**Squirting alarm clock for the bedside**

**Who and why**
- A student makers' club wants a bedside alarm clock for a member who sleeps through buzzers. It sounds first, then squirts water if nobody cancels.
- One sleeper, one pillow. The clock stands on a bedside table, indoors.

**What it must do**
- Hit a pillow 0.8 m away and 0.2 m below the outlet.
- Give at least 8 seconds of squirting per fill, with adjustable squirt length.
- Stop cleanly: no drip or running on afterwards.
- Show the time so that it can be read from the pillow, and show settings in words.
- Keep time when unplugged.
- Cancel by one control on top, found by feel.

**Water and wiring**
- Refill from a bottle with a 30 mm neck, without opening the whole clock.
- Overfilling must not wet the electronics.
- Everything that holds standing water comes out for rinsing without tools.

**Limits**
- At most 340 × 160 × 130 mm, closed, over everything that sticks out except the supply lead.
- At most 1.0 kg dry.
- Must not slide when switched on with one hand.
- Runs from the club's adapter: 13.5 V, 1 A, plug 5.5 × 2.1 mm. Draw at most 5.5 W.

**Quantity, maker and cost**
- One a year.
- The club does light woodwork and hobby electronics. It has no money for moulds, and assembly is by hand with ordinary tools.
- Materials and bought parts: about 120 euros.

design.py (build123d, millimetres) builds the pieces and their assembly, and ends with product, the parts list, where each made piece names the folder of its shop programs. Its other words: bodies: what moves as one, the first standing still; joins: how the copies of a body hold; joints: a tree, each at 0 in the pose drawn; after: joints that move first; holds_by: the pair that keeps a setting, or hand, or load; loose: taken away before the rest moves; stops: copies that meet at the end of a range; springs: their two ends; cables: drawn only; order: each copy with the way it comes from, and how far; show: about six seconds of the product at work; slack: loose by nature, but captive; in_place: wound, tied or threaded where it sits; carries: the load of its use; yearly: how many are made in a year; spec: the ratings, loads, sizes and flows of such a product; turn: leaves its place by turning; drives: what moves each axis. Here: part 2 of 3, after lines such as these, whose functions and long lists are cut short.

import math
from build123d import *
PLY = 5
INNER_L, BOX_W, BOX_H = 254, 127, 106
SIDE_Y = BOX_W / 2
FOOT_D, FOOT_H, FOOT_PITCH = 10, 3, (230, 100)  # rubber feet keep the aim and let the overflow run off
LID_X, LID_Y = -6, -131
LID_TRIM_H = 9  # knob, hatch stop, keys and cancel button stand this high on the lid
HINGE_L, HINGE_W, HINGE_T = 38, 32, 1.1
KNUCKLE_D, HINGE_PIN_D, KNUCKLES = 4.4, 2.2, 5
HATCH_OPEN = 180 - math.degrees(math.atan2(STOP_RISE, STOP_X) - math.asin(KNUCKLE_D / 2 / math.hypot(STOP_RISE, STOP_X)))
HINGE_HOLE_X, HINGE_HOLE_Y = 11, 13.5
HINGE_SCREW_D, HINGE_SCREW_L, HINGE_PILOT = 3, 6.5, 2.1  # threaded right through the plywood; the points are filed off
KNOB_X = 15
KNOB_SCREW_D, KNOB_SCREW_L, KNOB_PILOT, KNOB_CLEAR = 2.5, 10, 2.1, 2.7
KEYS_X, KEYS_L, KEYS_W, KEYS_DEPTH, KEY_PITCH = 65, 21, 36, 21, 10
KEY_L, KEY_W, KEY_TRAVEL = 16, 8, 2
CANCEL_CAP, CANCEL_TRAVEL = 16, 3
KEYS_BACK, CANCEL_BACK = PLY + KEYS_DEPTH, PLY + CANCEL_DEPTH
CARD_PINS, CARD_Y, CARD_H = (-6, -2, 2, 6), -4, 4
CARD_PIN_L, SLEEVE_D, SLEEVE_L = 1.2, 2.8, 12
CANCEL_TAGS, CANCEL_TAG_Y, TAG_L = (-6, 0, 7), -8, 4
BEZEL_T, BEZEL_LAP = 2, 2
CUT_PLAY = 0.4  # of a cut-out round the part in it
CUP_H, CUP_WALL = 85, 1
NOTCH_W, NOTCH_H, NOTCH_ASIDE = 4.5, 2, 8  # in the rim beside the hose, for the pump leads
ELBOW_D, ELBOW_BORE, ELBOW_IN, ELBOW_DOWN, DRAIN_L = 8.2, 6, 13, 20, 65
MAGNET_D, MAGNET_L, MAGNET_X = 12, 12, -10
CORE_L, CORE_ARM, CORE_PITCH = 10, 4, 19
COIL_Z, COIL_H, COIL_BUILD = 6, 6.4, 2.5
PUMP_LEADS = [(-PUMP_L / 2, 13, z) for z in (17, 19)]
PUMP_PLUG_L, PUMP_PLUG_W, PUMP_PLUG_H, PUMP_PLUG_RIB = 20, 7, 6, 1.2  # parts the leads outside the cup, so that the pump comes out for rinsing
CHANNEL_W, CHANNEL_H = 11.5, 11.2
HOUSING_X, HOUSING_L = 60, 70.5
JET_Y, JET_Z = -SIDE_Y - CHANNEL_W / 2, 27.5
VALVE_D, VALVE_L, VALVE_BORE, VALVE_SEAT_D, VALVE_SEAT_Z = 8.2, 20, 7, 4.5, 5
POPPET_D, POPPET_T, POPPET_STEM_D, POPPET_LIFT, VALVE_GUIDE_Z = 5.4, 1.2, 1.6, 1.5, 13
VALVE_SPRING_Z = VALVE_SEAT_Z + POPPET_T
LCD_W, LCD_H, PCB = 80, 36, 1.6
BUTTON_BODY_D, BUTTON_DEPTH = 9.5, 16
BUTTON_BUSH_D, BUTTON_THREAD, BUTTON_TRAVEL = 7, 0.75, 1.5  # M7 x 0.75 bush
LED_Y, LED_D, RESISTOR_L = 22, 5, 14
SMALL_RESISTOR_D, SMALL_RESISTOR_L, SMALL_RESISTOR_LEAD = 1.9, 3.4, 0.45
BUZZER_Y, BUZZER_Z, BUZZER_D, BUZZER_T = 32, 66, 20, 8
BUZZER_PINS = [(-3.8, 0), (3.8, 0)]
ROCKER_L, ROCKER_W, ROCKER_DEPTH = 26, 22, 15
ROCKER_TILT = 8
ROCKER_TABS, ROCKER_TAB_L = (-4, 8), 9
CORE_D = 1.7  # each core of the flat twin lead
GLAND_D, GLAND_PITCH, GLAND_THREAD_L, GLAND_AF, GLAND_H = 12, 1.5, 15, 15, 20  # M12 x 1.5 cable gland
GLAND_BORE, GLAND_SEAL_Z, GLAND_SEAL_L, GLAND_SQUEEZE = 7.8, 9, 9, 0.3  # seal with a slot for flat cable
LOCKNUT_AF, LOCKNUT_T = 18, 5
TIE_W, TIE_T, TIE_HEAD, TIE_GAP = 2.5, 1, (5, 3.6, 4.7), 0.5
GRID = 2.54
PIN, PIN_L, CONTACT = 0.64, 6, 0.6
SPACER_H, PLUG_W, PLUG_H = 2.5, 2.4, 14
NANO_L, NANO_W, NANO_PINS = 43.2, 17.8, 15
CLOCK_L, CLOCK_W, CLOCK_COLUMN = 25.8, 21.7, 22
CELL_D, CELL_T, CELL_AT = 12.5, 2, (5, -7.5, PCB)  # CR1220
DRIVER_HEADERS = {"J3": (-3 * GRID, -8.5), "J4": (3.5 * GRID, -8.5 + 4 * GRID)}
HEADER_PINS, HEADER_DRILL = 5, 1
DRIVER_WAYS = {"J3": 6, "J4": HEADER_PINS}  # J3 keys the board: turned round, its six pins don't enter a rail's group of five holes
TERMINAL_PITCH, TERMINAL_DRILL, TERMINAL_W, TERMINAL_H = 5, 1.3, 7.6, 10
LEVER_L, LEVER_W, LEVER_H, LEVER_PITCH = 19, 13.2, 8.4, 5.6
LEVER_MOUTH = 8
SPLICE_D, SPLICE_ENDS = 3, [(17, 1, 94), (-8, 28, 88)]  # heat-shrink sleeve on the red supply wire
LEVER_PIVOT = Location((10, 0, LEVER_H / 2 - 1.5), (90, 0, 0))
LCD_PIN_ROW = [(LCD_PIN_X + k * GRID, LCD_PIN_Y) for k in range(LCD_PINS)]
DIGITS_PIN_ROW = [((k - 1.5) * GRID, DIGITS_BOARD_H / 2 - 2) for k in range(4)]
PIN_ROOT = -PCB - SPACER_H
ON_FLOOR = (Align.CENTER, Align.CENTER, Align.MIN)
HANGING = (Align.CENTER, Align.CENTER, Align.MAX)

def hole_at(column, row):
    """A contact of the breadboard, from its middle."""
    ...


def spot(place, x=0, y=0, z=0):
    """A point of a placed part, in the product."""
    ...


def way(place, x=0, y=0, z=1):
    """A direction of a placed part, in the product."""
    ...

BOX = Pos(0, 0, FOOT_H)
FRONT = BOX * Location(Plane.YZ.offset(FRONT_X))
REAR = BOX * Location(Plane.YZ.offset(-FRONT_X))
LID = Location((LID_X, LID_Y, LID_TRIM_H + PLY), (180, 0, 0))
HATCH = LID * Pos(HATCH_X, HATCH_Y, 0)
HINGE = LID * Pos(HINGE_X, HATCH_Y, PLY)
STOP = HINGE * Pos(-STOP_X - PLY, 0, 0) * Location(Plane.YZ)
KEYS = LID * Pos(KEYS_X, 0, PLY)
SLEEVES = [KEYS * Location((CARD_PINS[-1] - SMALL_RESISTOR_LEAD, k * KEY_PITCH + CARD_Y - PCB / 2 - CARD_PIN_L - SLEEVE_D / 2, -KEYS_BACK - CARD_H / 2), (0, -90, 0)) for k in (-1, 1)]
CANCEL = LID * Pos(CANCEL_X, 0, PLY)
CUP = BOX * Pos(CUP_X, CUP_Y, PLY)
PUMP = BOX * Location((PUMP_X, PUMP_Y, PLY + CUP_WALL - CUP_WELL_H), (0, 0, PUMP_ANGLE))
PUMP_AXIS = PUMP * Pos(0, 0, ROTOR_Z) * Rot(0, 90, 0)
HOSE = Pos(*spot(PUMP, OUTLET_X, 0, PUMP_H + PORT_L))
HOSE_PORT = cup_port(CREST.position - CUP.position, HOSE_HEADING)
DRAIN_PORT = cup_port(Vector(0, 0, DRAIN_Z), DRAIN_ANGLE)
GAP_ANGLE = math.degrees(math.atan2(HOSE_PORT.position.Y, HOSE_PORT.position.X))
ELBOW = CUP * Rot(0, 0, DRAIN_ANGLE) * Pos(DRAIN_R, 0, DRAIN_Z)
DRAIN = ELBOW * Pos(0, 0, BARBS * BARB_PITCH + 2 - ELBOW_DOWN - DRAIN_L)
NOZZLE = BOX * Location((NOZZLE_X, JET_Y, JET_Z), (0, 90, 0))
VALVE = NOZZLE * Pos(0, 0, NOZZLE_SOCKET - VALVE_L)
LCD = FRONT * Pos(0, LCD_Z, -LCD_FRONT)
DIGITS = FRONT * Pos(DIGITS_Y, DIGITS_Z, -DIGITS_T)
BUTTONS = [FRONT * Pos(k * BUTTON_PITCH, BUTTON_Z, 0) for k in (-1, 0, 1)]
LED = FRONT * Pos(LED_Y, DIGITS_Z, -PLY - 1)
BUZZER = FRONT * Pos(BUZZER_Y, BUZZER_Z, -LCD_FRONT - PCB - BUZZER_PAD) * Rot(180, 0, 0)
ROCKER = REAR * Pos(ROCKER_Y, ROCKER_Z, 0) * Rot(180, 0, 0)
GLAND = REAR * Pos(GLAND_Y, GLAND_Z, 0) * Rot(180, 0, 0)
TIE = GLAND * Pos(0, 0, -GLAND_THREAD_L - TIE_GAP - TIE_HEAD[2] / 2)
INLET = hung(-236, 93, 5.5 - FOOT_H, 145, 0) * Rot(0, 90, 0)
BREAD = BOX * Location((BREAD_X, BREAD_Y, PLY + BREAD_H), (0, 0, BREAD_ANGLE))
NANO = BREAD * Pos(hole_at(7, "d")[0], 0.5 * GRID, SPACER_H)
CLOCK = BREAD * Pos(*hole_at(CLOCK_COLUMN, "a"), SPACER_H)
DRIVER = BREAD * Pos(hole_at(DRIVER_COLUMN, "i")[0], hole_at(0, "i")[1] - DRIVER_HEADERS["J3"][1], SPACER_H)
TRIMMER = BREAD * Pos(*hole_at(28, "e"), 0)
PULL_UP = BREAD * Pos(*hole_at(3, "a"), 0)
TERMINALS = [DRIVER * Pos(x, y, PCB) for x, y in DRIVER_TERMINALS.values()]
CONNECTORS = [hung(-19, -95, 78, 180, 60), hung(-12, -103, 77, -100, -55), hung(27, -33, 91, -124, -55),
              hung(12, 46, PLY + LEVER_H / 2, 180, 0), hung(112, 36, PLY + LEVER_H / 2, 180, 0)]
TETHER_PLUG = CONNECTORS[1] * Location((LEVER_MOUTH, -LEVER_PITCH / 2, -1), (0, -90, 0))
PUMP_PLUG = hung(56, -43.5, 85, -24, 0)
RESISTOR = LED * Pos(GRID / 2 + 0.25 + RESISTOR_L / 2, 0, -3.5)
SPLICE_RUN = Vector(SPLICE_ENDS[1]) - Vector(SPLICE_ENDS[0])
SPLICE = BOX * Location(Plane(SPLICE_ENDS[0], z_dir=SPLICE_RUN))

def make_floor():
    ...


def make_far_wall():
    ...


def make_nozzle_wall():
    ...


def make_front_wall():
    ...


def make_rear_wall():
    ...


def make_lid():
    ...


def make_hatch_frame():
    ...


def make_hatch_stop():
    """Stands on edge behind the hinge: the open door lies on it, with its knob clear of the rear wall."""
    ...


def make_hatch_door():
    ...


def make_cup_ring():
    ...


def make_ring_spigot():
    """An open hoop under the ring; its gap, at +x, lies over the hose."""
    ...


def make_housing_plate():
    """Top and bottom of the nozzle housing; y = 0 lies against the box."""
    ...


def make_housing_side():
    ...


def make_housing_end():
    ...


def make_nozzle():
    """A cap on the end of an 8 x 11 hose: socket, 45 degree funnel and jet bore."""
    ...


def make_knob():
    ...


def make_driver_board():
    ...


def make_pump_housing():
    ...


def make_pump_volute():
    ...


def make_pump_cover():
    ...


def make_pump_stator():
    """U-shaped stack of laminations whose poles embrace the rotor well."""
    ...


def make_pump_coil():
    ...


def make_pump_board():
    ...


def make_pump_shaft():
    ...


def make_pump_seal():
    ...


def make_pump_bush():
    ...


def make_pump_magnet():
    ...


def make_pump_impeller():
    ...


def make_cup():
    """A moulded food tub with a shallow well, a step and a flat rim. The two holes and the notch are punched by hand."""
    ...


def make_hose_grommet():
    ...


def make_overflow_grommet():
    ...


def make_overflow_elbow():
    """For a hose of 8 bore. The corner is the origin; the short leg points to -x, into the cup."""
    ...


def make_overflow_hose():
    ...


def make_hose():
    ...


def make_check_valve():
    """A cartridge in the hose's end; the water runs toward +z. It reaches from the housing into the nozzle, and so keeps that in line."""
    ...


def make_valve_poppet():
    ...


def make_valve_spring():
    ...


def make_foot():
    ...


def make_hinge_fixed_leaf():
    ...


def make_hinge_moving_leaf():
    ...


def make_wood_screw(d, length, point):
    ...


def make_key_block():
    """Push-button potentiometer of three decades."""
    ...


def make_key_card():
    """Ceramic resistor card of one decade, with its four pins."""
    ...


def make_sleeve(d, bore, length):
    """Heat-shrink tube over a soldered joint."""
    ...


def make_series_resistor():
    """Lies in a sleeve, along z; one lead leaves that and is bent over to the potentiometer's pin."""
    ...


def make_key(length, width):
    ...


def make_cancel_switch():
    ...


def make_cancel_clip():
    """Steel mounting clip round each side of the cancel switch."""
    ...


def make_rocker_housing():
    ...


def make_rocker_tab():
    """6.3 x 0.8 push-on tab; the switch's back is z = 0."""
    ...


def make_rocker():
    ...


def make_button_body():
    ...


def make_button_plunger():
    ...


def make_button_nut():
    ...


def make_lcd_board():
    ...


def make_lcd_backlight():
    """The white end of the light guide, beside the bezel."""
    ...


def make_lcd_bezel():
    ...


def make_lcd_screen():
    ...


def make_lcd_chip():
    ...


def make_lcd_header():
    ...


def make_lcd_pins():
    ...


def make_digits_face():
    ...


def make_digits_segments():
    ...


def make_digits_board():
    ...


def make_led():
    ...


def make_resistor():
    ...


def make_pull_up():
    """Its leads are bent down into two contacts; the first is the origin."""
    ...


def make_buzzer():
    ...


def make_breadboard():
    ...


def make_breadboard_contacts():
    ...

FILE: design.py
def make_header(count):
    """2.54 pin header under a board."""
    with BuildPart() as header:
        Box(count * GRID, GRID, SPACER_H, align=HANGING)
        with Locations((0, 0, PCB + 1)):
            with GridLocations(GRID, 0, count, 1):
                Box(PIN, PIN, PCB + 1 + SPACER_H + PIN_L, align=HANGING)
    return header.part


def make_nano_board():
    with BuildPart() as board:
        Box(NANO_L, NANO_W, PCB, align=ON_FLOOR)
        with GridLocations(GRID, 6 * GRID, NANO_PINS, 2):
            Hole(HEADER_DRILL / 2)
        with GridLocations(16 * GRID, 6 * GRID, 2, 2):
            Hole(0.8)
    return board.part


def make_nano_chips():
    with BuildPart() as chips:
        with Locations((-4, 0, PCB)):  # ATmega328P
            Box(7, 7, 1.2, rotation=(0, 0, 45), align=ON_FLOOR)
        with Locations((6, 0, PCB)):  # reset button
            Box(3.5, 6, 1.8, align=ON_FLOOR)
        with Locations((16, 0, PCB)):  # 5 V regulator
            Box(3.5, 6.5, 1.6, align=ON_FLOOR)
    return chips.part


def make_nano_socket():
    """Mini-USB B socket."""
    with BuildPart() as socket:
        with Locations((-NANO_L / 2 + 3.2, 0, PCB)):
            Box(9.2, 7.7, 3.9, align=ON_FLOOR)
        with Locations((-NANO_L / 2 + 2, 0, PCB + 0.4)):
            Box(6.8, 6.9, 3.1, align=ON_FLOOR, mode=Mode.SUBTRACT)
        with Locations(*[(-NANO_L / 2 + 3, y, PCB + 3.9) for y in (-1.8, 1.8)]):
            Box(4, 0.8, 0.5, align=HANGING, mode=Mode.SUBTRACT)
    return socket.part


def make_clock_board():
    with BuildPart() as board:
        with BuildSketch():
            with Locations((0, GRID - CLOCK_W / 2)):
                RectangleRounded(CLOCK_L, CLOCK_W, 2.5)
            with Locations((-10.2, 2 * GRID - CLOCK_W), (10.2, 2 * GRID - CLOCK_W)):
                Circle(1.25, mode=Mode.SUBTRACT)
            with GridLocations(GRID, 0, HEADER_PINS, 1):
                Circle(HEADER_DRILL / 2, mode=Mode.SUBTRACT)
        extrude(amount=PCB)
        with Locations((-7, -6, PCB)):  # PCF8523
            Box(4, 5, 1.5, align=ON_FLOOR)
    return board.part


def make_cell_holder():
    with BuildPart() as holder:
        Box(CELL_D + 0.8, 7, CELL_T + 0.3, align=ON_FLOOR)
        Box(CELL_D + 0.2, 7, CELL_T, align=ON_FLOOR, mode=Mode.SUBTRACT)
    return holder.part


def make_cell():
    with BuildPart() as cell:
        Cylinder(CELL_D / 2, CELL_T, align=ON_FLOOR)
    return cell.part


def make_trimmer():
    # sets the contrast of the LCD
    with BuildPart() as trimmer:
        Box(7, 7, 4.8, align=ON_FLOOR)
        Cylinder(2, 5.4, align=ON_FLOOR)
        with Locations((0, 0, 5.4)):
            Box(3, 0.7, 1, align=HANGING, mode=Mode.SUBTRACT)
        with GridLocations(GRID, 0, 3, 1):
            Box(PIN, PIN, PIN_L - 1, align=HANGING)
    return trimmer.part


def make_terminal_block():
    with BuildPart() as block:
        Box(2 * TERMINAL_PITCH, TERMINAL_W, TERMINAL_H, align=ON_FLOOR)
        chamfer(block.edges().filter_by(Axis.X).group_by(Axis.Z)[-1], 1.2)
        with GridLocations(TERMINAL_PITCH, 0, 2, 1):
            Cylinder(0.5, PCB + 1.5, align=HANGING)
            with Locations((0, TERMINAL_W / 2, 3.5)):  # wire mouths
                Box(3, 6, 3, mode=Mode.SUBTRACT)
            with Locations((0, 0, TERMINAL_H)):  # clamp screws
                Cylinder(1.8, 1, align=HANGING, mode=Mode.SUBTRACT)
                Box(3.2, 0.6, 1.8, align=HANGING, mode=Mode.SUBTRACT)
    return block.part


def make_jumper_plug():
    with BuildPart() as plug:
        Box(PLUG_W, PLUG_W, PLUG_H, align=ON_FLOOR)
        Box(PIN, PIN, PIN_L, align=HANGING)
    return plug.part


def make_jumper_socket():
    with BuildPart() as socket:
        Box(PLUG_W, PLUG_W, PLUG_H, align=ON_FLOOR)
        Box(CONTACT, CONTACT, PIN_L + 1, align=ON_FLOOR, mode=Mode.SUBTRACT)
        with Locations((0, -PLUG_W / 2, 5)):  # window of the contact's latch
            Box(1.4, 0.8, 4, mode=Mode.SUBTRACT)
    return socket.part


# Bought: lever connector (wires enter at x = 0), cable gland and supply socket

def make_connector_housing():
    with BuildPart() as housing:
        Box(LEVER_L, LEVER_W, LEVER_H, align=(Align.MIN, Align.CENTER, Align.CENTER))
        fillet(housing.edges().filter_by(Axis.Y).group_by(Axis.X)[-1], 3)
        with GridLocations(0, LEVER_PITCH, 1, 2):
            with Locations((0, 0, LEVER_H / 2)):
                Box(12, 4.6, 2.4, align=(Align.MIN, Align.CENTER, Align.MAX), mode=Mode.SUBTRACT)
            with Locations(Location((0, 0, -1), (0, 90, 0))):
                Cylinder(2, LEVER_MOUTH, align=ON_FLOOR, mode=Mode.SUBTRACT)
        with Locations((11, 0, -1)):
            Box(6, LEVER_W - 3, 4, mode=Mode.SUBTRACT)
        with Locations(LEVER_PIVOT):
            Cylinder(0.6, LEVER_W - 1, mode=Mode.SUBTRACT)
    return housing.part


def make_connector_levers():
    with BuildPart() as levers:
        with GridLocations(0, LEVER_PITCH, 1, 2):
            with Locations((-1.5, 0, LEVER_H / 2 - 2.4)):
                Box(13.5, 4.6, 3.2, align=(Align.MIN, Align.CENTER, Align.MIN))
        chamfer(levers.edges().filter_by(Axis.Y).group_by(Axis.Z)[-1], 1)
        with Locations(LEVER_PIVOT):
            Cylinder(0.6, LEVER_W - 1)
    return levers.part


def make_connector_clamp():
    with BuildPart() as clamp:
        with Locations((11, 0, -1)):
            Box(6, LEVER_W - 3, 4)
            with GridLocations(0, LEVER_PITCH, 1, 2):
                Box(6, CONTACT, CONTACT, mode=Mode.SUBTRACT)
    return clamp.part


def make_cable_gland():
    """Body and dome nut, drawn tight on the lead. The wall's outer face is z = 0."""
    with BuildPart() as gland:
        Cylinder(GLAND_AF / 2 - 0.3, GLAND_H, align=ON_FLOOR)
        fillet(gland.edges().sort_by(Axis.Z)[-1], 4)
        for start, height in ((0, 4), (5, 7.5)):
            with BuildSketch(Plane.XY.offset(start)):
                RegularPolygon(GLAND_AF / 2, 6, major_radius=False)
            extrude(amount=height)
        Cylinder(GLAND_D / 2, GLAND_THREAD_L, align=HANGING)
        with Locations((0, 0, GLAND_SEAL_Z + GLAND_SEAL_L)):
            Cylinder(GLAND_BORE / 2, GLAND_H + GLAND_THREAD_L, align=HANGING, mode=Mode.SUBTRACT)
        with Locations((0, 0, GLAND_SEAL_Z)):
            Cylinder(GLAND_BORE / 2 + 1, GLAND_SEAL_L, align=ON_FLOOR, mode=Mode.SUBTRACT)
        Hole(GLAND_BORE / 2 - 1)
    return gland.part


def make_gland_seal():
    """Its slot is drawn as the dome nut closes it, tighter than the twin lead all round."""
    with BuildPart() as seal:
        with BuildSketch(Plane.XY.offset(GLAND_SEAL_Z)):
            Circle(GLAND_BORE / 2 + 1)
            SlotCenterToCenter(CORE_D, CORE_D - GLAND_SQUEEZE, mode=Mode.SUBTRACT)
        extrude(amount=GLAND_SEAL_L)
    return seal.part


def make_cable_tie():
    """Drawn tight on the twin lead; it bears on the gland's inner end when the lead is pulled."""
    with BuildPart() as tie:
        with BuildSketch():
            SlotCenterToCenter(CORE_D, CORE_D + 2 * TIE_T)
            SlotCenterToCenter(CORE_D, CORE_D, mode=Mode.SUBTRACT)
        extrude(amount=TIE_W / 2, both=True)
        with Locations((0, -(CORE_D + TIE_T) / 2, 0)):
            Box(*TIE_HEAD, align=(Align.CENTER, Align.MAX, Align.CENTER))
    return tie.part


def make_gland_locknut():
    with BuildPart() as nut:
        with BuildSketch():
            RegularPolygon(LOCKNUT_AF / 2, 6, major_radius=False)
            Circle(GLAND_D / 2, mode=Mode.SUBTRACT)
        extrude(amount=LOCKNUT_T)
    return nut.part


def make_pump_plug():
    """The half on the pump's own leads. Its rib enters the other half only one way round."""
    with BuildPart() as plug:
        Box(PUMP_PLUG_L / 2, PUMP_PLUG_W, PUMP_PLUG_H, align=(Align.MAX, Align.CENTER, Align.CENTER))
        with GridLocations(0, GRID, 1, 2):
            Box(PIN_L, PIN, PIN, align=(Align.MIN, Align.CENTER, Align.CENTER))
        with Locations((0, GRID / 2, PUMP_PLUG_H / 2)):
            Box(PIN_L, PUMP_PLUG_RIB, PUMP_PLUG_RIB, align=(Align.MIN, Align.CENTER, Align.MAX))
    return plug.part


def make_pump_socket():
    """The half on the driver board's side, with its live contacts sunk."""
    with BuildPart() as socket:
        Box(PUMP_PLUG_L / 2, PUMP_PLUG_W, PUMP_PLUG_H, align=(Align.MIN, Align.CENTER, Align.CENTER))
        with GridLocations(0, GRID, 1, 2):
            Box(PIN_L + 1, CONTACT, CONTACT, align=(Align.MIN, Align.CENTER, Align.CENTER), mode=Mode.SUBTRACT)
        with Locations((0, GRID / 2, PUMP_PLUG_H / 2)):
            Box(PIN_L + 1, PUMP_PLUG_RIB + CUT_PLAY, PUMP_PLUG_RIB + CUT_PLAY / 2, align=(Align.MIN, Align.CENTER, Align.MAX), mode=Mode.SUBTRACT)
    return socket.part


def make_supply_socket():
    # in-line 5.5 x 2.1 barrel socket for the adapter's plug
    with BuildPart() as socket:
        with BuildSketch(Plane.XZ):
            Polygon((0, 0), (2.8, 0), (5.5, 10), (5.5, 30), (2.85, 30), (2.85, 20), (1, 20), (1, 28), (0, 28), align=None)
        revolve(axis=Axis.Z)
    return socket.part


# Wiring. An end is a contact of the breadboard (column, row), which takes a jumper plug, or a terminal.

def terminal(place, x, y, z, out=(0, 0, 1), body="box"):
    return [body, spot(place, x, y, z), way(place, *out)]


def on_pin(place, x, y, z):
    """A jumper socket pushed on a pin that points to -z."""
    return place * Location((x, y, z), (180, 0, 0))


SOCKETS = ([on_pin(LCD, x, y, PIN_ROOT) for x, y in LCD_PIN_ROW[:6]] + [on_pin(DIGITS, x, y, PIN_ROOT) for x, y in DIGITS_PIN_ROW]
           + [BUZZER * Pos(x, y, BUZZER_T) for x, y in BUZZER_PINS])
BACK = (0, 0, -1)
sockets = [terminal(place, 0, 0, PLUG_H) for place in SOCKETS]
lcd_pin = {k + 1: sockets[k] if k < 6 else terminal(LCD, x, y, PIN_ROOT - PIN_L + 1.5, (0.35, -0.9, -0.2)) for k, (x, y) in enumerate(LCD_PIN_ROW)}
digits_pin, buzzer_pin = sockets[6:10], sockets[10:]
button_tag = [[terminal(place, x, 0, -BUTTON_DEPTH - TAG_L, BACK) for x in (-2.5, 2.5)] for place in BUTTONS]
led_cathode = terminal(LED, -GRID / 2, 0, -4, BACK)
resistor_leg = terminal(RESISTOR, RESISTOR_L / 2, 0, 0, (1, 0, 0))
rocker_tab = [terminal(ROCKER, x, 0, -ROCKER_DEPTH - ROCKER_TAB_L, BACK) for x in ROCKER_TABS]
inlet_core = [terminal(INLET, 0, -s * CORE_D / 2, 0, BACK) for s in (-1, 1)]
CORE_WAYS = [[(-205, 68 + s, 1), (-176, 48 + s * CORE_D / 2, 10), *[terminal(GLAND, s * CORE_D / 2, 0, z, BACK) for z in (GLAND_H, -GLAND_THREAD_L - TIE_HEAD[2])]]
             for s in (-1, 1)]
pump_lead = [terminal(PUMP, *point, (-1, 0, 0)) for point in PUMP_LEADS]
plug_end = [[terminal(PUMP_PLUG, s * PUMP_PLUG_L / 2, pole * GRID / 2, 0, (s, 0, 0), "pump plug") for s in (-1, 1)] for pole in (-1, 1)]
supply_in, pump_out = [[terminal(place, s * TERMINAL_PITCH / 2, 0.8, 3.5, (0, 1, 0)) for s in (-1, 1)] for place in TERMINALS]
lever = [[terminal(place, LEVER_MOUTH, s * LEVER_PITCH / 2, -1, (-1, 0, 0), f"connector {k + 1}" if k < 3 else "box") for s in (-1, 1)] for k, place in enumerate(CONNECTORS)]
cancel_tag = [terminal(CANCEL, x, CANCEL_TAG_Y, -CANCEL_BACK - TAG_L + 1, (-1, -0.6, -0.3), "lid") for x in CANCEL_TAGS]
card_pin = terminal(SLEEVES[0], 0, SLEEVE_D / 2, -SMALL_RESISTOR_LEAD, (0, -1, 0.4), "lid")
series_leg = terminal(SLEEVES[1], 0, 0, 0.75 * SLEEVE_L - SMALL_RESISTOR_LEAD, body="lid")


def pump_lead_way(side):
    """Up the cup and through the notch in its rim to the plug; then from the plug round to the driver board."""
    notch = [terminal(CUP * HOSE_PORT, NOTCH_ASIDE + side, CUP_H - NOTCH_H / 2 - HOSE_PORT.position.Z, z) for z in (-4, 7)]
    inside = [(-88, -1, 28), (-81, 9, 35), (-67, 20, 40), (-51, 15, 55), (-36, 13, 77)]
    to_plug = [(1, 19, 86), (14, 6, 85), (30, -18, 84)]
    to_board = [(87, -51, 76), (70, -48, 60), (44, -40, 50), (22, -14, 46), (8, 24, 42), (16, 50, 32)]
    inside, to_plug, to_board = [[(x - side / 2, y + side, z) for x, y, z in part] for part in (inside, to_plug, to_board)]
    return [*inside, *notch, *to_plug], to_board


# Supply rails
#   13.5 V, 1 A: outside adapter, in-line socket, lead, gland, rocker (which stops everything), lever connectors, terminal block 1.
#   12.7 V, 0.4 A: behind the driver board's 0.75 A fuse and its diode; feeds the pump (0.3 A) and the board's step-down converter.
#   5 V, 0.15 A: that converter, which sheds 0.1 W; feeds the controller at its 5V pin (VIN is free), the breadboard's rails,
#   both displays and the clock, which has its 3 V cell.
# Outputs and inputs
#   Pump: MOSFET on the driver board, gate from D5, leads by way of a keyed plug to terminal block 2; its commutation is inside it.
#   LCD: RS on D2, E on A1, data on D9, D4, D6, D11, contrast from the trimmer, which lies between 5 V and ground. Buzzer: D12. LED: D13 through 220 ohm.
#   Clock and four-digit display: two-wire bus on A4 and A5. Setting buttons: A2, D10, D8, to ground.
#   Lid: A0, pulled up by 5.1 kilohm and read against 1.1 V, through the two wires of the tether. The potentiometer, with 220 ohm
#   in series, gives 0.21 to 0.96 V (192 to 898 counts) and sets the squirt's length; the cancel button gives 0 V (under 100 counts).
# The jumpers lie under and beside the room that the potentiometer and the cancel switch take when the lid is on.
WIRES = [
    # supply, by the two cores of the twin lead
    ("black", inlet_core[0], [*CORE_WAYS[0], (-103, 41, 30), (-100, 44, 54)], rocker_tab[0], CORE_D),
    ("black", inlet_core[1], [*CORE_WAYS[1], (-99, 47, 26), (-80, 55, 60), (-66, 55, 86), (-44, 52, 82), (-18, 42, 66), (4, 44, 36), (24, 50, 18)], lever[3][0], CORE_D),
    ("black", lever[3][1], [(20, 41, 13)], supply_in[1]),
    ("red", rocker_tab[1], [(-99, 46, 64), (-106, 28, 42), (-112.5, 5, 22), (-115, -16, 28), (-108, -42, 36), (-66, -54, 20), (-14, -38, 24), (3, -16, 46), (14, -6, 76),
                            (28, -14, 93)], lever[2][0], 1.7),
    ("red", lever[2][1], [(29, -12, 97), *[terminal(SPLICE, 0, 0, z) for z in (0, SPLICE_RUN.length)], (-13, 37, 77), (-5, 43, 56), (9, 46, 32)], supply_in[0], 1.7),
    ("red", pump_lead[1], pump_lead_way(-0.9)[0], plug_end[0][0], 1.8),
    ("red", plug_end[0][1], pump_lead_way(-0.9)[1], pump_out[0], 1.8),
    ("black", pump_lead[0], pump_lead_way(0.9)[0], plug_end[1][0], 1.8),
    ("black", plug_end[1][1], pump_lead_way(0.9)[1], pump_out[1], 1.8),
    # on the breadboard
    ("red", (18, "g"), [(42, 5, 38)], (11, "a")),
    ("orange", (7, "j"), [(18, 24, 52), (34, 26, 56)], (20, "g")),
    ("red", (11, "b"), [(26, 6, 44)], (10, "far+")),
    ("black", (13, "b"), [(32, 10, 42)], (14, "far-")),
    ("orange", (2, "far+"), [(12, -10, 52)], (2, "near+")),
    ("green", (1, "far-"), [(9, -16, 46)], (1, "near-")),
    ("black", (15, "far-"), [(39, 22, 44)], (20, "e")),
    ("red", (16, "far+"), [(41, 27, 50)], (21, "e")),
    ("blue", (7, "a"), [(44, 1, 40)], (22, "e")),
    ("green", (8, "a"), [(47, 2, 38)], (23, "e")),
    ("red", (21, "d"), [(65, 13, 43)], (27, "c")),
    ("grey", (29, "a"), [(80, 6, 42), (72, -8, 46), (62, -4, 40)], (16, "near-")),
    # LCD
    ("#a8875a", (8, "near-"), [(44, -26, 56), (65, -39, 66), (81, -43, 76), (94, -37, 93)], lcd_pin[1]),
    ("red", (5, "near+"), [(35, -20, 64), (63, -22, 93), (91, -28, 95)], lcd_pin[2]),
    ("purple", (28, "a"), [(66, 36, 48), (48, 40, 62), (36, 18, 82), (40, -14, 93), (61, -26, 96), (89, -26, 97)], lcd_pin[3]),
    ("blue", (10, "j"), [(28, 28, 47), (44, 19, 68), (59, -4, 69), (83, -13, 76)], lcd_pin[4]),
    ("#a8875a", (4, "near-"), [(36, -27, 58), (53, -14, 72), (83, -13, 74)], lcd_pin[5]),
    ("orange", (4, "a"), [(19, -15, 55), (25, -7, 78), (50, 4, 74), (72, -2, 71)], lcd_pin[6]),
    ("yellow", (3, "j"), [(10, 19, 57), (19, 23, 79), (34, 15, 89), (62, 22, 69), (87, 13, 64), (110, 6, 67)], lcd_pin[11]),
    ("purple", (8, "j"), [(35, 32, 48), (73, 47, 64), (80, 29, 66), (79, 13, 63), (92, -2, 68), (115, 6, 69)], lcd_pin[12]),
    ("#12a08a", (6, "j"), [(23, 27, 57), (47, 38, 62), (74, 30, 70), (108, 15, 69)], lcd_pin[13]),
    ("purple", (1, "j"), [(0, 34, 57), (16, 45, 82), (54, 53, 89), (82, 47, 79), (89, 34, 64), (90, 17, 73), (113, 11, 79)], lcd_pin[14]),
    ("red", (13, "far+"), [(21, 35, 56), (29, 41, 69), (47, 41, 82), (66, 23, 92), (100, 20, 72)], lcd_pin[15]),
    ("#a8875a", (11, "far-"), [(23, 42, 58), (40, 50, 80), (61, 41, 88), (88, 28, 74)], lcd_pin[16]),
    # four-digit display, on the clock's bus
    *[(colour, (20 + k, "c"), [(70 + 2 * k, 3 + 2 * k, 46), (90, -9 + 2.5 * k, 41)], digits_pin[k]) for k, colour in enumerate(("black", "orange", "grey", "#12a08a"))],
    # buzzer, buttons and LED
    ("#12a08a", (0, "j"), [(-2, 18, 50), (-1, 34, 70), (10, 43, 85), (34, 47, 91), (62, 44, 88), (80, 35, 76)], buzzer_pin[0]),
    ("grey", (8, "far-"), [(14, 34, 60), (19, 43, 80), (43, 42, 96), (72, 32, 94), (97, 17, 74), (96, 1, 59), (74, 4, 56), (72, 26, 64), (85, 35, 70)], buzzer_pin[1]),
    ("#12a08a", (5, "a"), [(32, -20, 50), (44, -12, 66), (64, -7, 68), (86, -12, 61), (98, -28, 52)], button_tag[0][0]),
    ("#12a08a", (2, "j"), [(14, 30, 48), (33, 50, 68), (40, 28, 84), (70, 25, 77), (88, 6, 56)], button_tag[1][0]),
    ("#12a08a", (4, "j"), [(30, 32, 42), (62, 46, 60), (64, 22, 72), (84, 18, 62), (99, 26, 51)], button_tag[2][0]),
    ("black", button_tag[0][1], [(102, -13, 51)], button_tag[1][1]),
    ("black", button_tag[1][1], [(102, 17, 46)], button_tag[2][1]),
    ("black", button_tag[2][1], [(90, 40, 52), (56, 46, 66), (34, 36, 54)], (16, "far-")),
    ("yellow", (0, "a"), [(14, -10, 42), (24, 22, 60), (60, 30, 60), (96, 26, 36), (121, 28, 16)], lever[4][1]),
    ("yellow", lever[4][0], [(118, 40, 9), (122, 44, 17)], resistor_leg),
    ("black", led_cathode, [(107, 22, 33), (103, 31, 43)], button_tag[2][1]),
    # tether and lid
    ("red", (3, "b"), [(13, -12, 58), (17, -2, 82), terminal(BOX, 28, -24, 99, (0.15, -0.9, 0.4)), terminal(BOX, 1, -92, 89, (-0.45, -0.15, -0.85), "connector 1")], lever[0][0]),
    ("#a8875a", (7, "near-"), [(44, -34, 58), (46, -32, 86), terminal(BOX, 28, -37, 99, (-0.95, -0.35, 0.15)), terminal(BOX, -12, -80, 92.5, (-0.05, 0.4, -0.9), "connector 2")],
     terminal(TETHER_PLUG, 0, 0, PLUG_H, body="connector 2")),
    ("red", lever[0][1], [("connector 1", -2, -100, 70), ("lid", 54, -107, 51)], cancel_tag[0], 1.7),
    ("black", lever[1][1], [("lid", -2, -89, 78), ("lid", 14, -83, 74), ("lid", 41, -92, 62), ("lid", 64, -108, 53)], cancel_tag[1], 1.7),
    # the potentiometer's two folded leads
    ("black", card_pin, [*[terminal(SLEEVES[0], 0, 0, z, body="lid") for z in (1, SLEEVE_L)],
                         *[("lid", *p) for p in ((35, -123, 40), (14, -133, 41), (13, -138, 34), (29, -132, 35), (44, -120, 40), (54, -115, 43), (68, -113, 44), (79, -115, 47))]],
     cancel_tag[1], 1.2),
    ("#0b5d46", series_leg, [terminal(SLEEVES[1], 0, 0, SLEEVE_L, body="lid"),
                             *[("lid", *p) for p in ((38, -135, 39), (17, -142, 36), (16, -138, 43), (31, -129, 44), (44, -122, 38), (54, -116.5, 42.5), (68, -114.5, 43))]],
     cancel_tag[0], 1.2),
]
PLUGGED = [end for wire in WIRES for end in (wire[1], wire[3]) if isinstance(end, tuple)]


def cable(colour, start, vias, finish, d=1.4):
    """Body, point and direction at one end, at each via and at the other end. A via is (x, y, z) in the box's coordinates, (body, x, y, z), or given in full."""
    first, last = [terminal(BREAD, *hole_at(*end), PLUG_H) if isinstance(end, tuple) else end for end in (start, finish)]
    vias = [via if isinstance(via, list) else [via[0] if len(via) == 4 else "box", spot(BOX, *via[-3:]), None] for via in vias]
    through = [first, *vias, [last[0], last[1], [-v for v in last[2]]]]
    points = [Vector(point) for _, point, _ in through]
    for via, before, here, after in zip(vias, points, points[1:], points[2:]):
        via[2] = via[2] or [round(v, 3) for v in ((here - before).normalized() + (after - here).normalized()).normalized()]
    return {"d": d, "finish": f"{colour} plastic", "through": through}


if __name__ == "__main__":
    plate, coil, header, nano_header = make_housing_plate(), make_pump_coil(), make_header(HEADER_PINS), make_header(NANO_PINS)
    hinge_screw, key, card, clip = make_wood_screw(HINGE_SCREW_D, HINGE_SCREW_L, 0.3), make_key(KEY_L, KEY_W), make_key_card(), make_cancel_clip()
    button, plunger, nut, chip = make_button_body(), make_button_plunger(), make_button_nut(), make_lcd_chip()
    terminal_block, plug, socket = make_terminal_block(), make_jumper_plug(), make_jumper_socket()
    connector, levers, clamp = make_connector_housing(), make_connector_levers(), make_connector_clamp()
    foot, tab, sleeve = make_foot(), make_rocker_tab(), make_sleeve(SLEEVE_D, SMALL_RESISTOR_D, SLEEVE_L)
    housing_middle = HOUSING_X + HOUSING_L / 2
    assembly = Compound(children=[
        BOX * make_floor(),  # Floor-1
        *[BOX * place * foot for place in GridLocations(*FOOT_PITCH, 2, 2)],  # Foot
        BOX * Location((0, PLY - SIDE_Y, 0), (90, 0, 0)) * make_nozzle_wall(),  # Nozzle wall-1
        BOX * Location((0, SIDE_Y, 0), (90, 0, 0)) * make_far_wall(),  # Far wall-1
        FRONT * Pos(0, 0, -PLY) * make_front_wall(),  # Front wall-1
        REAR * make_rear_wall(),  # Rear wall-1
        BOX * Pos(housing_middle, -SIDE_Y, JET_Z - CHANNEL_H / 2 - PLY) * plate,  # Housing plate-1
        BOX * Pos(housing_middle, -SIDE_Y, JET_Z + CHANNEL_H / 2) * plate,  # Housing plate-2
        BOX * Location((housing_middle, -SIDE_Y - CHANNEL_W, JET_Z), (90, 0, 0)) * make_housing_side(),  # Housing side-1
        BOX * Pos(HOUSING_X - PLY, -SIDE_Y, JET_Z) * Location(Plane.YZ) * make_housing_end(),  # Housing end-1
        CUP * make_cup(),  # Cup-1
        CUP * Pos(0, 0, CUP_H) * make_cup_ring(),  # Cup ring-1
        CUP * Location((0, 0, CUP_H - PLY), (0, 0, GAP_ANGLE)) * make_ring_spigot(),  # Ring spigot-1
        CUP * make_hose_grommet(),  # Hose grommet-1
        CUP * make_overflow_grommet(),  # Overflow grommet-1
        ELBOW * make_overflow_elbow(),  # Overflow elbow-1
        DRAIN * make_overflow_hose(),  # Overflow hose-1
        PUMP * make_pump_housing(),  # Pump housing-1
        PUMP * make_pump_volute(),  # Pump volute-1
        PUMP * make_pump_cover(),  # Pump cover-1
        PUMP * make_pump_stator(),  # Pump stator-1
        *[PUMP * Pos(MAGNET_X + MAGNET_L / 2, s * CORE_PITCH / 2, COIL_Z) * coil for s in (-1, 1)],  # Pump coil
        PUMP * make_pump_board(),  # Pump board-1
        PUMP_AXIS * make_pump_shaft(),  # Pump shaft-1
        PUMP_AXIS * make_pump_seal(),  # Pump seal-1
        PUMP_AXIS * make_pump_bush(),  # Pump bush-1
        PUMP_AXIS * make_pump_magnet(),  # Pump rotor-1

        PUMP_AXIS * make_pump_impeller(),  # Pump impeller-1
        HOSE * make_hose(),  # Hose-1
        VALVE * make_check_valve(),  # Check valve-1
        VALVE * make_valve_poppet(),  # Valve poppet-1
        VALVE * Pos(0, 0, VALVE_SPRING_Z) * make_valve_spring(),  # Valve spring-1
        NOZZLE * make_nozzle(),  # Nozzle-1
        LCD * make_lcd_board(),  # LCD board-1
        LCD * make_lcd_bezel(),  # LCD bezel-1
        LCD * make_lcd_screen(),  # LCD screen-1
        LCD * make_lcd_backlight(),  # LCD backlight-1
        *[LCD * Pos(x, 0, -PCB) * chip for x in (-12, 10)],  # LCD chip
        LCD * make_lcd_header(),  # LCD header-1
        LCD * make_lcd_pins(),  # LCD pins-1
        DIGITS * make_digits_face(),  # Digits face-1
        DIGITS * make_digits_segments(),  # Digits segments-1
        DIGITS * make_digits_board(),  # Digits board-1
        *[place * button for place in BUTTONS],  # Button body
        *[place * plunger for place in BUTTONS],  # Button plunger
        *[place * nut for place in BUTTONS],  # Button nut
        LED * make_led(),  # LED-1
        RESISTOR * make_resistor(),  # Resistor-1
        BUZZER * make_buzzer(),  # Buzzer-1
        ROCKER * make_rocker_housing(),  # Rocker housing-1
        *[ROCKER * Pos(x, 0, -ROCKER_DEPTH) * tab for x in ROCKER_TABS],  # Rocker tab
        ROCKER * Location((0, 0, BEZEL_T / 2), (0, -ROCKER_TILT, 0)) * make_rocker(),  # Rocker-1
        GLAND * make_cable_gland(),  # Cable gland-1
        GLAND * Pos(0, 0, -PLY - LOCKNUT_T) * make_gland_locknut(),  # Gland locknut-1
        GLAND * make_gland_seal(),  # Gland seal-1
        TIE * make_cable_tie(),  # Cable tie-1
        SPLICE * make_sleeve(SPLICE_D, CORE_D, SPLICE_RUN.length),  # Splice sleeve-1
        INLET * make_supply_socket(),  # Supply socket-1
        BREAD * make_breadboard(),  # Breadboard-1
        BREAD * make_breadboard_contacts(),  # Breadboard contacts-1
        NANO * make_nano_board(),  # Controller board-1
        NANO * make_nano_chips(),  # Controller chips-1
        NANO * make_nano_socket(),  # Controller USB socket-1
        *[NANO * Pos(0, s * 3 * GRID, 0) * nano_header for s in (-1, 1)],  # Controller header
        CLOCK * make_clock_board(),  # Clock board-1
        CLOCK * header,  # Clock header-1
        CLOCK * Pos(CELL_AT) * make_cell_holder(),  # Cell holder-1
        CLOCK * Pos(CELL_AT) * make_cell(),  # Clock cell-1
        DRIVER * make_driver_board(),  # Driver board-1
        DRIVER * Pos(*DRIVER_HEADERS["J3"], 0) * make_header(DRIVER_WAYS["J3"]),  # Driver key header-1
        DRIVER * Pos(*DRIVER_HEADERS["J4"], 0) * header,  # Driver header-1
        *[place * terminal_block for place in TERMINALS],  # Terminal block
        TRIMMER * make_trimmer(),  # Trimmer-1
        PULL_UP * make_pull_up(),  # Pull-up resistor-1
        *[place * plug for place in [*[BREAD * Pos(*hole_at(*contact), 0) for contact in PLUGGED], TETHER_PLUG]],  # Jumper plug
        *[place * socket for place in SOCKETS],  # Jumper socket
        *[place * connector for place in CONNECTORS],  # Connector housing
        *[place * levers for place in CONNECTORS],  # Connector levers
        *[place * clamp for place in CONNECTORS],  # Connector clamp
        PUMP_PLUG * make_pump_plug(),  # Pump plug-1
        PUMP_PLUG * make_pump_socket(),  # Pump socket-1
        LID * make_lid(),  # Lid-1
        HATCH * Pos(0, 0, -PLY) * make_hatch_frame(),  # Hatch frame-1
        STOP * make_hatch_stop(),  # Hatch stop-1
        HATCH * make_hatch_door(),  # Hatch door-1
        HATCH * Pos(KNOB_X, 0, PLY) * make_knob(),  # Knob-1
        HATCH * Location((KNOB_X, 0, 0), (180, 0, 0)) * make_wood_screw(KNOB_SCREW_D, KNOB_SCREW_L, 3),  # Knob screw-1
        HINGE * make_hinge_fixed_leaf(),  # Hinge fixed leaf-1
        HINGE * make_hinge_moving_leaf(),  # Hinge moving leaf-1
        *[HINGE * Pos(sx * HINGE_HOLE_X, sy * HINGE_HOLE_Y, HINGE_T + 0.25) * hinge_screw for sx in (-1, 1) for sy in (-1, 1)],  # Hinge screw
        KEYS * make_key_block(),  # Key block-1
        *[KEYS * Pos(0, k * KEY_PITCH + CARD_Y, -KEYS_BACK) * card for k in (-1, 0, 1)],  # Key card
        *[KEYS * Pos(0, k * KEY_PITCH, 0) * key for k in (-1, 0, 1)],  # Key
        SLEEVES[1] * make_series_resistor(),  # Series resistor-1
        *[place * sleeve for place in SLEEVES],  # Sleeve
        CANCEL * make_cancel_switch(),  # Cancel switch-1
        *[CANCEL * Rot(0, 0, a) * clip for a in (0, 180)],  # Cancel clip
        CANCEL * make_key(CANCEL_CAP, CANCEL_CAP),  # Cancel button-1
    ])


def made(folder, material, finish):
    return {"folder": folder, "material": material, "finish": finish}


def unit(name, **parts):
    """The parts of one bought unit: material, finish and grams of each."""
    return {part.replace("_", " "): {"bought": name, "material": m, "finish": f, "grams": g} for part, (m, f, g) in parts.items()}


def copies(name, count):
    return [f"{name}-{k + 1}" for k in range(count)]


def put(names, come_from=(0, 0, 1), travel=120):
    return {"put": names, "from": list(come_from), "travel": travel}


def thread(male, d, pitch, z0, z1):
    return [{"male": male, "d": d, "pitch": pitch, "from": [0, 0, z0], "to": [0, 0, z1]}]


BLACK, EPOXY, PINS = "black plastic", "glass-filled epoxy board", "tinned brass in a plastic holder"
pieces = {
    "Floor": made("floor", "plywood", "beech"),
    "Nozzle wall": made("nozzle_wall", "plywood", "walnut"),
    "Far wall": made("far_wall", "plywood", "walnut"),
    "Front wall": made("front_wall", "plywood", "walnut"),
    "Rear wall": made("rear_wall", "plywood", "walnut"),
    "Lid": made("lid", "plywood", "beech"),
    "Hatch frame": made("hatch_frame", "plywood", "beech"),
    "Hatch door": made("hatch_door", "plywood", "walnut"),
    "Hatch stop": made("hatch_stop", "plywood", "walnut"),
    "Cup ring": made("cup_ring", "plywood", "oak"),
    "Ring spigot": made("ring_spigot", "plywood", "oak"),
    "Housing plate": made("housing_plate", "plywood", "oak"),
    "Housing side": made("housing_side", "plywood", "oak"),
    "Housing end": made("housing_end", "plywood", "oak"),
    "Nozzle": made("nozzle", "PETG", "#5b2f9a plastic"),
    "Knob": made("knob", "PETG", "#5b2f9a plastic"),
    "Driver board": made("driver_board", "FR4", "green"),
    **unit("submersible pump with brushless DC motor AD20P-1230C, 12 V 3.6 W, 240 l/h, 3 m, IP68",
           Pump_housing=("ABS", BLACK, 9), Pump_volute=("ABS", BLACK, 13), Pump_cover=("ABS", BLACK, 2),
           Pump_stator=("electrical steel", "steel", 19), Pump_coil=("copper", "copper", 3.5), Pump_board=(EPOXY, "green", 2),
           Pump_shaft=("alumina ceramic", "white", 0.4), Pump_seal=("rubber EPDM", "black rubber", 0.1), Pump_bush=("alumina ceramic", "white", 1),
           Pump_rotor=("ferrite magnet", "dark grey", 6), Pump_impeller=("acetal (POM)", "white plastic", 0.6)),
    "Hose": {"bought": "clear soft hose 8 x 11, 280 long", "material": "soft PVC", "finish": "clear", "grams": 16, "flexible": True},
    **unit("cartridge check valve for 8 mm hose, spring-loaded, opens at 2 kPa",
           Check_valve=("acetal (POM)", "white plastic", 0.6), Valve_poppet=("acetal (POM)", "white plastic", 0.1), Valve_spring=("stainless steel", "stainless steel", 0.02)),
    **unit("moulded food tub 0.5 l, 107 x 88, wall 1", Cup=("PP", "white plastic", 29)),
    "Hose grommet": {"bought": "EPDM sealing grommet, hole 14, bore 10, wall 1", "material": "rubber EPDM", "finish": "black rubber", "grams": 0.9},
    "Overflow grommet": {"bought": "EPDM sealing grommet, hole 11, bore 7, wall 1", "material": "rubber EPDM", "finish": "black rubber", "grams": 0.6},
    **unit("barbed elbow for 8 mm hose, one leg cut short", Overflow_elbow=("PP", "white plastic", 0.9)),
    "Overflow hose": {"bought": f"clear silicone hose 8 x 11, {DRAIN_L} long", "material": "silicone", "finish": "clear", "grams": 3.2},
    "Foot": {"bought": f"FOOT {FOOT_D}x{FOOT_H}"},
    **unit("character LCD module JHD 162A, 16 x 2, 80 x 36, 5 V, with pin header",
           LCD_board=(EPOXY, "#14552a", 8.8), LCD_bezel=("mild steel", "black", 8), LCD_screen=("glass and acrylic light guide", "blue, lit", 15),
           LCD_backlight=("acrylic", "white", 0.2), LCD_chip=("epoxy", "black", 0.3), LCD_header=("PBT", BLACK, 0.4), LCD_pins=("brass", "tin", 0.6)),
    **unit("four-digit LED display 0.56 inch on a two-wire driver board, 5 V",
           Digits_face=("epoxy", BLACK, 9), Digits_segments=("epoxy", "red, lit", 0.1), Digits_board=(EPOXY, "#173a7a", 5)),
    **unit("panel push button 7 mm, momentary, 1 A", Button_body=("PA6", BLACK, 2), Button_plunger=("ABS", BLACK, 0.3)),
    **unit("panel nut M7 x 0.75", Button_nut=("brass", "nickel", 0.8)),
    "LED": {"bought": "LED 5", "finish": "blue"},
    **unit("resistor 220 ohm 0.25 W", Resistor=("metal film with tinned copper leads", "#4f8fd0", 0.2)),
    **unit("resistor 220 ohm 0.125 W, 1 %", Series_resistor=("metal film with tinned copper leads", "#4f8fd0", 0.1)),
    "Pull-up resistor": {"bought": "resistor 5.1 kilohm 0.125 W, 1 %", "material": "metal film with tinned copper leads", "finish": "#4f8fd0", "grams": 0.1},
    "Sleeve": {"bought": "heat-shrink tube 3.2, 12 long", "material": "polyolefin", "finish": BLACK, "grams": 0.05, "flexible": True},
    "Splice sleeve": {"bought": f"heat-shrink tube 3.2, {SPLICE_RUN.length:.0f} long", "material": "polyolefin", "finish": BLACK, "grams": 0.2, "flexible": True},
    **unit("piezo buzzer 20 mm, 5 V", Buzzer=("ABS", BLACK, 2)),
    **unit("snap-in rocker switch C1450, 1-pole, 10 A 250 V", Rocker_housing=("pa66", BLACK, 7), Rocker_tab=("brass", "nickel", 0.5), Rocker=("pa66", BLACK, 2)),
    **unit("cable gland M12 x 1.5, long thread 15, with slotted seal for flat cable 3 x 1.4 to 4.5 x 2.2, nylon",
           Cable_gland=("PA6", BLACK, 3.4), Gland_seal=("rubber NBR", "black rubber", 0.6)),
    "Cable tie": {"bought": "nylon cable tie, 2.5 wide", "material": "pa66", "finish": BLACK, "grams": 0.3},
    **unit("nylon locknut M12 x 1.5", Gland_locknut=("PA6", BLACK, 1)),
    **unit("in-line DC socket 5.5 x 2.1, 24 V 2.5 A", Supply_socket=("PVC", BLACK, 5)),
    **unit("solderless breadboard, 400 contacts, adhesive back", Breadboard=("ABS", "white plastic", 27), Breadboard_contacts=("phosphor bronze", "nickel", 11)),
    **unit("Nano controller module, ATmega328P, 5 V, mini-USB",
           Controller_board=(EPOXY, "white", 2.5), Controller_chips=("epoxy", "black", 0.5),
           Controller_USB_socket=("stainless steel", "stainless steel", 0.6), Controller_header=(PINS, BLACK, 1)),
    **unit("real-time clock module PCF8523, 5 V, with its CR1220 cell",
           Clock_board=(EPOXY, "#173a7a", 1.8), Clock_header=(PINS, BLACK, 0.3), Cell_holder=("phosphor bronze", "nickel", 0.3),
           Clock_cell=("stainless steel", "stainless steel", 0.8)),
    **unit("breadboard pin strip, 5 ways, 2.54 mm", Driver_header=(PINS, BLACK, 0.3)),
    **unit("breadboard pin strip, 6 ways, 2.54 mm", Driver_key_header=(PINS, BLACK, 0.36)),
    **unit("terminal block, 2 poles, pcb 5.00 mm, 10 A", Terminal_block=("PA6", "dark grey plastic", 1.6)),
    **unit("trimmer potentiometer 1 kilohm", Trimmer=("PBT", "#1f4fb0 plastic", 0.5)),
    **unit("jumper wire plug, 2.54 mm, male", Jumper_plug=(PINS, BLACK, 0.15)),
    **unit("jumper wire socket, 2.54 mm, female", Jumper_socket=(PINS, BLACK, 0.15)),
    **unit("lever wire connector, 2-way, 20 A",
           Connector_housing=("PC", "clear", 1.3), Connector_levers=("PA6", "#f26a1b plastic", 0.4), Connector_clamp=("copper", "tin", 0.8)),
    **unit("keyed wire plug and socket, 2-way, 2.54 mm, 3 A, with crimp contacts",
           Pump_plug=(PINS, "white plastic", 0.5), Pump_socket=(PINS, "white plastic", 0.5)),
    **unit("brass butt hinge 38 x 32 x 1.1, 2 screws a leaf", Hinge_fixed_leaf=("brass", "brass", 8.4), Hinge_moving_leaf=("brass", "brass", 6.3)),
    "Hinge screw": {"bought": "countersunk wood screw 3 x 10, point filed off", "material": "steel", "finish": "zinc steel", "grams": 0.4,
                    "threads": [{"male": True, "d": HINGE_SCREW_D, "pitch": -1.35, "from": [0, 0, -HINGE_SCREW_D / 2], "to": [0, 0, -HINGE_SCREW_L]}]},
    "Knob screw": {"bought": f"WOOD {KNOB_SCREW_D}x{KNOB_SCREW_L}"},
    **unit("snap-in push-button potentiometer, three decades, 1 kilohm",
           Key_block=("ABS", BLACK, 14), Key_card=("alumina ceramic", "#f1ecd8", 0.4), Key=("ABS", BLACK, 1)),
    **unit("snap-in square push button switch, momentary, 3 A",
           Cancel_switch=("PA6", BLACK, 12), Cancel_clip=("stainless steel", "stainless steel", 0.8), Cancel_button=("ABS", BLACK, 2)),
}
pieces["Button body"]["threads"] = thread(True, BUTTON_BUSH_D, BUTTON_THREAD, -PLY, 3)
pieces["Button nut"]["threads"] = thread(False, BUTTON_BUSH_D, BUTTON_THREAD, 0, 2)
pieces["Cable gland"]["threads"] = thread(True, GLAND_D, GLAND_PITCH, 0, -GLAND_THREAD_L)
pieces["Gland locknut"]["threads"] = thread(False, GLAND_D, GLAND_PITCH, 0, LOCKNUT_T)

PUMP_FIXED = ["Pump housing-1", "Pump volute-1", "Pump cover-1", "Pump stator-1", *copies("Pump coil", 2), "Pump board-1", "Pump shaft-1", "Pump seal-1"]
PUMP_ROTOR = ["Pump rotor-1", "Pump bush-1", "Pump impeller-1"]
DRIVER_STRIPS = ["Driver key header-1", "Driver header-1"]
KEY_BLOCK = ["Key block-1", *copies("Key card", 3)]
CANCEL_SWITCH = ["Cancel switch-1", *copies("Cancel clip", 2)]
*PLUGS, LAST_PLUG = copies("Jumper plug", len(PLUGGED) + 1)
CHECK_VALVE = ["Check valve-1", "Valve poppet-1", "Valve spring-1"]
SOCKET_PINS = ["LCD pins-1"] * 6 + ["Digits board-1"] * 4 + ["Buzzer-1"] * 2
CONNECTOR = [[f"Connector {part}-{k + 1}" for part in ("housing", "levers", "clamp")] for k in range(len(CONNECTORS))]
DOWN, INWARD = (0, 0, -1), (-1, 0, 0)

LID_LIFT = Vector(-LID_X, -225, 90)
LID_PIVOT = [0, (LID_Y - LID_LIFT.Y) / 2, (LID_TRIM_H + FOOT_H + BOX_H - LID_LIFT.Z) / 2]

product = {
    "name": "Squirter 9000 water-squirting alarm clock",
    "yearly": 1,
    "pieces": pieces,
    "bodies": {
        "box": ["Floor-1"],
        "rotor": PUMP_ROTOR,
        "poppet": ["Valve poppet-1"],
        "rocker": ["Rocker-1"],
        **{f"button {k}": [f"Button plunger-{k}"] for k in (1, 2, 3)},
        "connector 1": CONNECTOR[0], "connector 2": [*CONNECTOR[1], LAST_PLUG], "connector 3": CONNECTOR[2],
        "pump plug": ["Pump plug-1", "Pump socket-1"],
        "lid": ["Lid-1", "Hatch frame-1", "Hatch stop-1", "Hinge fixed leaf-1", "Hinge screw-1", "Hinge screw-2", *KEY_BLOCK, *CANCEL_SWITCH,
                "Series resistor-1", *copies("Sleeve", 2)],
        "door": ["Hatch door-1", "Knob-1", "Knob screw-1", "Hinge moving leaf-1", "Hinge screw-3", "Hinge screw-4"],
        **{f"key {k}": [f"Key-{k}"] for k in (1, 2, 3)},
        "cancel": ["Cancel button-1"],
    },
    "joins": [
        *[[wall, "Floor-1", "glue"] for wall in ("Nozzle wall-1", "Far wall-1", "Front wall-1", "Rear wall-1")],
        *[[end, side, "glue"] for end in ("Front wall-1", "Rear wall-1") for side in ("Nozzle wall-1", "Far wall-1")],
        *[[plate, other, "glue"] for plate in copies("Housing plate", 2) for other in ("Nozzle wall-1", "Housing side-1", "Housing end-1")],
        ["Housing end-1", "Nozzle wall-1", "glue"],
        *[[foot, "Floor-1", "glue"] for foot in copies("Foot", 4)],
        # to empty the cup: lift off the ring, part the pump's plug, pull the hose off the pump and out of its grommet, lift out the pump, then the cup
        ["Cup-1", "Floor-1", "rests"], ["Cup ring-1", "Cup-1", "rests"], ["Ring spigot-1", "Cup ring-1", "glue"], ["Pump housing-1", "Cup-1", "rests"],
        ["Hose grommet-1", "Cup-1", "press"], ["Overflow grommet-1", "Cup-1", "press"],
        # grommets and hoses stretch over what they grip
        ["Hose-1", "Hose grommet-1", "press"], ["Hose-1", "Pump volute-1", "press"], ["Check valve-1", "Hose-1", "press"],
        ["Overflow elbow-1", "Overflow grommet-1", "press"], ["Overflow hose-1", "Overflow elbow-1", "press"],
        # hot melt beds the hose in the last 40 of the housing
        ["Nozzle-1", "Hose-1", "glue"], *[["Hose-1", plate, "glue"] for plate in copies("Housing plate", 2)],
        ["LCD bezel-1", "Front wall-1", "glue"], ["Digits face-1", "Front wall-1", "glue"], ["LED-1", "Front wall-1", "glue"],
        ["Buzzer-1", "LCD board-1", "glue"], ["Breadboard-1", "Floor-1", "glue"],  # by adhesive foam tape
        ["Resistor-1", "LED-1", "solder"], ["Series resistor-1", "Key card-3", "solder"], ["Sleeve-2", "Series resistor-1", "press"],
        # hot melt under the bezels, which peels off to change a switch
        ["Rocker housing-1", "Rear wall-1", "glue"], ["Key block-1", "Lid-1", "glue"], ["Cancel switch-1", "Lid-1", "glue"],
        # within bought modules, as their makers join them
        ["LCD pins-1", "LCD board-1", "solder"], *[[part, "LCD board-1", "glue"] for part in ("LCD backlight-1", *copies("LCD chip", 2))],
        *[[part, "Controller board-1", "solder"] for part in ("Controller chips-1", "Controller USB socket-1", *copies("Controller header", 2))],
        ["Clock header-1", "Clock board-1", "solder"], ["Cell holder-1", "Clock board-1", "solder"],
        ["Digits board-1", "Digits face-1", "solder"], ["Digits segments-1", "Digits face-1", "glue"], *[[card, "Key block-1", "glue"] for card in copies("Key card", 3)],
        # the driver board's own pins and terminals
        *[[part, "Driver board-1", "solder"] for part in DRIVER_STRIPS + copies("Terminal block", 2)],
        # pins in spring contacts, which are plugged and unplugged by hand
        *[[part, "Breadboard contacts-1", "press"] for part in (*copies("Controller header", 2), *DRIVER_STRIPS, "Clock header-1", "Trimmer-1", "Pull-up resistor-1", *PLUGS)],
        [LAST_PLUG, "Connector clamp-2", "press"],
        ["Pump plug-1", "Pump socket-1", "press"],
        *[[socket, pin, "press"] for socket, pin in zip(copies("Jumper socket", len(SOCKETS)), SOCKET_PINS)],
        ["Connector housing-4", "Floor-1", "rests"], ["Connector housing-5", "Floor-1", "rests"],
        ["Hatch frame-1", "Lid-1", "glue"], ["Hatch stop-1", "Lid-1", "glue"],
    ],
    "joints": [
        {"name": "pump", "type": "hinge", "on": "box", "moves": "rotor", "at": spot(PUMP_AXIS), "axis": way(PUMP_AXIS)},
        {"name": "valve", "type": "slide", "on": "box", "moves": "poppet", "at": spot(VALVE, z=VALVE_SEAT_Z), "axis": way(VALVE), "range": [0, POPPET_LIFT]},
        {"name": "power", "type": "hinge", "on": "box", "moves": "rocker", "at": spot(ROCKER, z=BEZEL_T / 2), "axis": way(ROCKER, 0, 1, 0), "range": [0, 2 * ROCKER_TILT]},
        *[{"name": f"set {k + 1}", "type": "slide", "on": "box", "moves": f"button {k + 1}", "at": spot(place), "axis": INWARD, "range": [0, BUTTON_TRAVEL]}
          for k, place in enumerate(BUTTONS)],
        # three lever connectors hang free on their wires, and the two of the tether are tucked in before the lid goes on
        {"name": "tuck 1", "type": "hinge", "on": "box", "moves": "connector 1", "at": spot(BOX, 14, -61, 103.5), "axis": [-0.83, 0.43, -0.35], "slack": True},
        {"name": "tuck 2", "type": "hinge", "on": "box", "moves": "connector 2", "at": spot(BOX, -12, -68, 107), "axis": [-0.82, 0.3, -0.49], "slack": True},
        {"name": "sway", "type": "hinge", "on": "box", "moves": "connector 3", "at": spot(CONNECTORS[2]), "axis": way(CONNECTORS[2], 1, 0, 0), "slack": True},
        # so does the pump's plug
        {"name": "plug sway", "type": "hinge", "on": "box", "moves": "pump plug", "at": spot(PUMP_PLUG), "axis": way(PUMP_PLUG, 1, 0, 0), "slack": True},
        {"name": "lid", "type": "turn-slide", "on": "box", "moves": "lid", "at": LID_PIVOT, "axis": list(LID_LIFT.normalized()), "about": [-1, 0, 0],
         "range": {"slide": [0, LID_LIFT.length], "turn": [0, 180]}, "loose": True, "after": {"lid.slide": LID_LIFT.length}},
        {"name": "hatch", "type": "hinge", "on": "lid", "moves": "door", "at": spot(HINGE, z=KNUCKLE_D / 2), "axis": way(HINGE, 0, -1, 0), "range": [0, HATCH_OPEN],
         "holds_by": "hand", "after": {"lid.slide": LID_LIFT.length, "lid.turn": 180}},
        *[{"name": f"key {k + 1}", "type": "slide", "on": "lid", "moves": f"key {k + 1}", "at": spot(KEYS, y=(k - 1) * KEY_PITCH), "axis": way(KEYS, z=-1), "range": [0, KEY_TRAVEL]}
          for k in range(3)],
        {"name": "cancel", "type": "slide", "on": "lid", "moves": "cancel", "at": spot(CANCEL), "axis": way(CANCEL, z=-1), "range": [0, CANCEL_TRAVEL]},
    ],
    "carries": [{"on": ["Cup-1"], "newtons": 3.9}],  # water up to the overflow
    "springs": [{"copy": "Valve spring-1", "from": ["poppet", spot(VALVE, z=VALVE_SPRING_Z)], "to": ["box", spot(VALVE, z=VALVE_GUIDE_Z)]}],
    "stops": [{"joint": "hatch", "at": 0, "between": ["Hatch door-1", "Hatch frame-1"]},
              {"joint": "hatch", "at": HATCH_OPEN, "between": ["Hatch door-1", "Hatch stop-1"]}],
    # 3.6 W at about half efficiency and 6000 rpm; the impeller sits on the rotor, 1 : 1
    "drives": [{"joint": "pump", "by": ["Pump stator-1", "Pump rotor-1"], "rated": 0.003, "peak": 0.008, "speed": 36000, "brake": False}],
    "cables": [cable(*wire) for wire in WIRES],
    "order": [
        put(["Floor-1"]), put(copies("Foot", 4), DOWN, 20),
        put(["Nozzle wall-1"]), put(["Far wall-1"]),
        {"group": "front", "steps": [
            put(["Front wall-1"]),
            put(["LCD board-1", "LCD bezel-1", "LCD screen-1", "LCD backlight-1", *copies("LCD chip", 2), "LCD header-1", "LCD pins-1"], INWARD, 30),
            put(["Digits face-1", "Digits segments-1", "Digits board-1"], INWARD, 30),
            *[put([f"Button body-{k}", f"Button plunger-{k}"], INWARD, 40) for k in (1, 2, 3)],
            put(copies("Button nut", 3), (1, 0, 0), 20),
            put(["LED-1"], INWARD, 30), put(["Resistor-1"], INWARD, 30), put(["Buzzer-1"], INWARD, 30),
            *[put(copies("Jumper socket", len(SOCKETS))[k::2], INWARD, 30) for k in (0, 1)]]},
        put(["@front"], (1, 0, 0), 60),
        put(["Rear wall-1"], INWARD, 30),
        put(["Rocker housing-1", *copies("Rocker tab", 2), "Rocker-1"], INWARD, 40),
        put(["Cable gland-1", "Gland seal-1"], INWARD, 30), put(["Gland locknut-1"], (1, 0, 0), 20), put(["Supply socket-1"]), put(["Cable tie-1"], (1, 0, 0), 20),
        {"group": "driver", "steps": [
            put(["Driver board-1"]), put(DRIVER_STRIPS, DOWN, 20), put(copies("Terminal block", 2), travel=20)]},
        {"group": "controls", "steps": [
            put(["Breadboard-1", "Breadboard contacts-1"]),
            put(["Controller board-1", "Controller chips-1", "Controller USB socket-1", *copies("Controller header", 2)], travel=30),
            put(["Clock board-1", "Clock header-1", "Cell holder-1", "Clock cell-1"], travel=30), put(["@driver"], travel=30), put(["Trimmer-1"], travel=30),
            put(["Pull-up resistor-1"], travel=30),
            *[put([plug], travel=30) for plug in PLUGS]]},
        put(["@controls"]),
        put(CONNECTOR[3]), {"put": CONNECTOR[4], "path": [[0, 0, 10], [-18, 0, 0], [0, 0, 110]]},
        {"group": "tank", "steps": [
            put(["Cup-1"]), put(["Hose grommet-1"], way(HOSE_PORT), 20), put(["Overflow grommet-1"], way(DRAIN_PORT), 20),
            put(["Overflow elbow-1"], way(DRAIN_PORT), 20), put(["Overflow hose-1"], DOWN, 20)]},
        put(["@tank"]),
        put(PUMP_FIXED + PUMP_ROTOR),
        put(["Pump plug-1", "Pump socket-1"], travel=40),
        {"put": ["Hose-1"], "in_place": "threaded"},
        put(CHECK_VALVE, (1, 0, 0), 30),
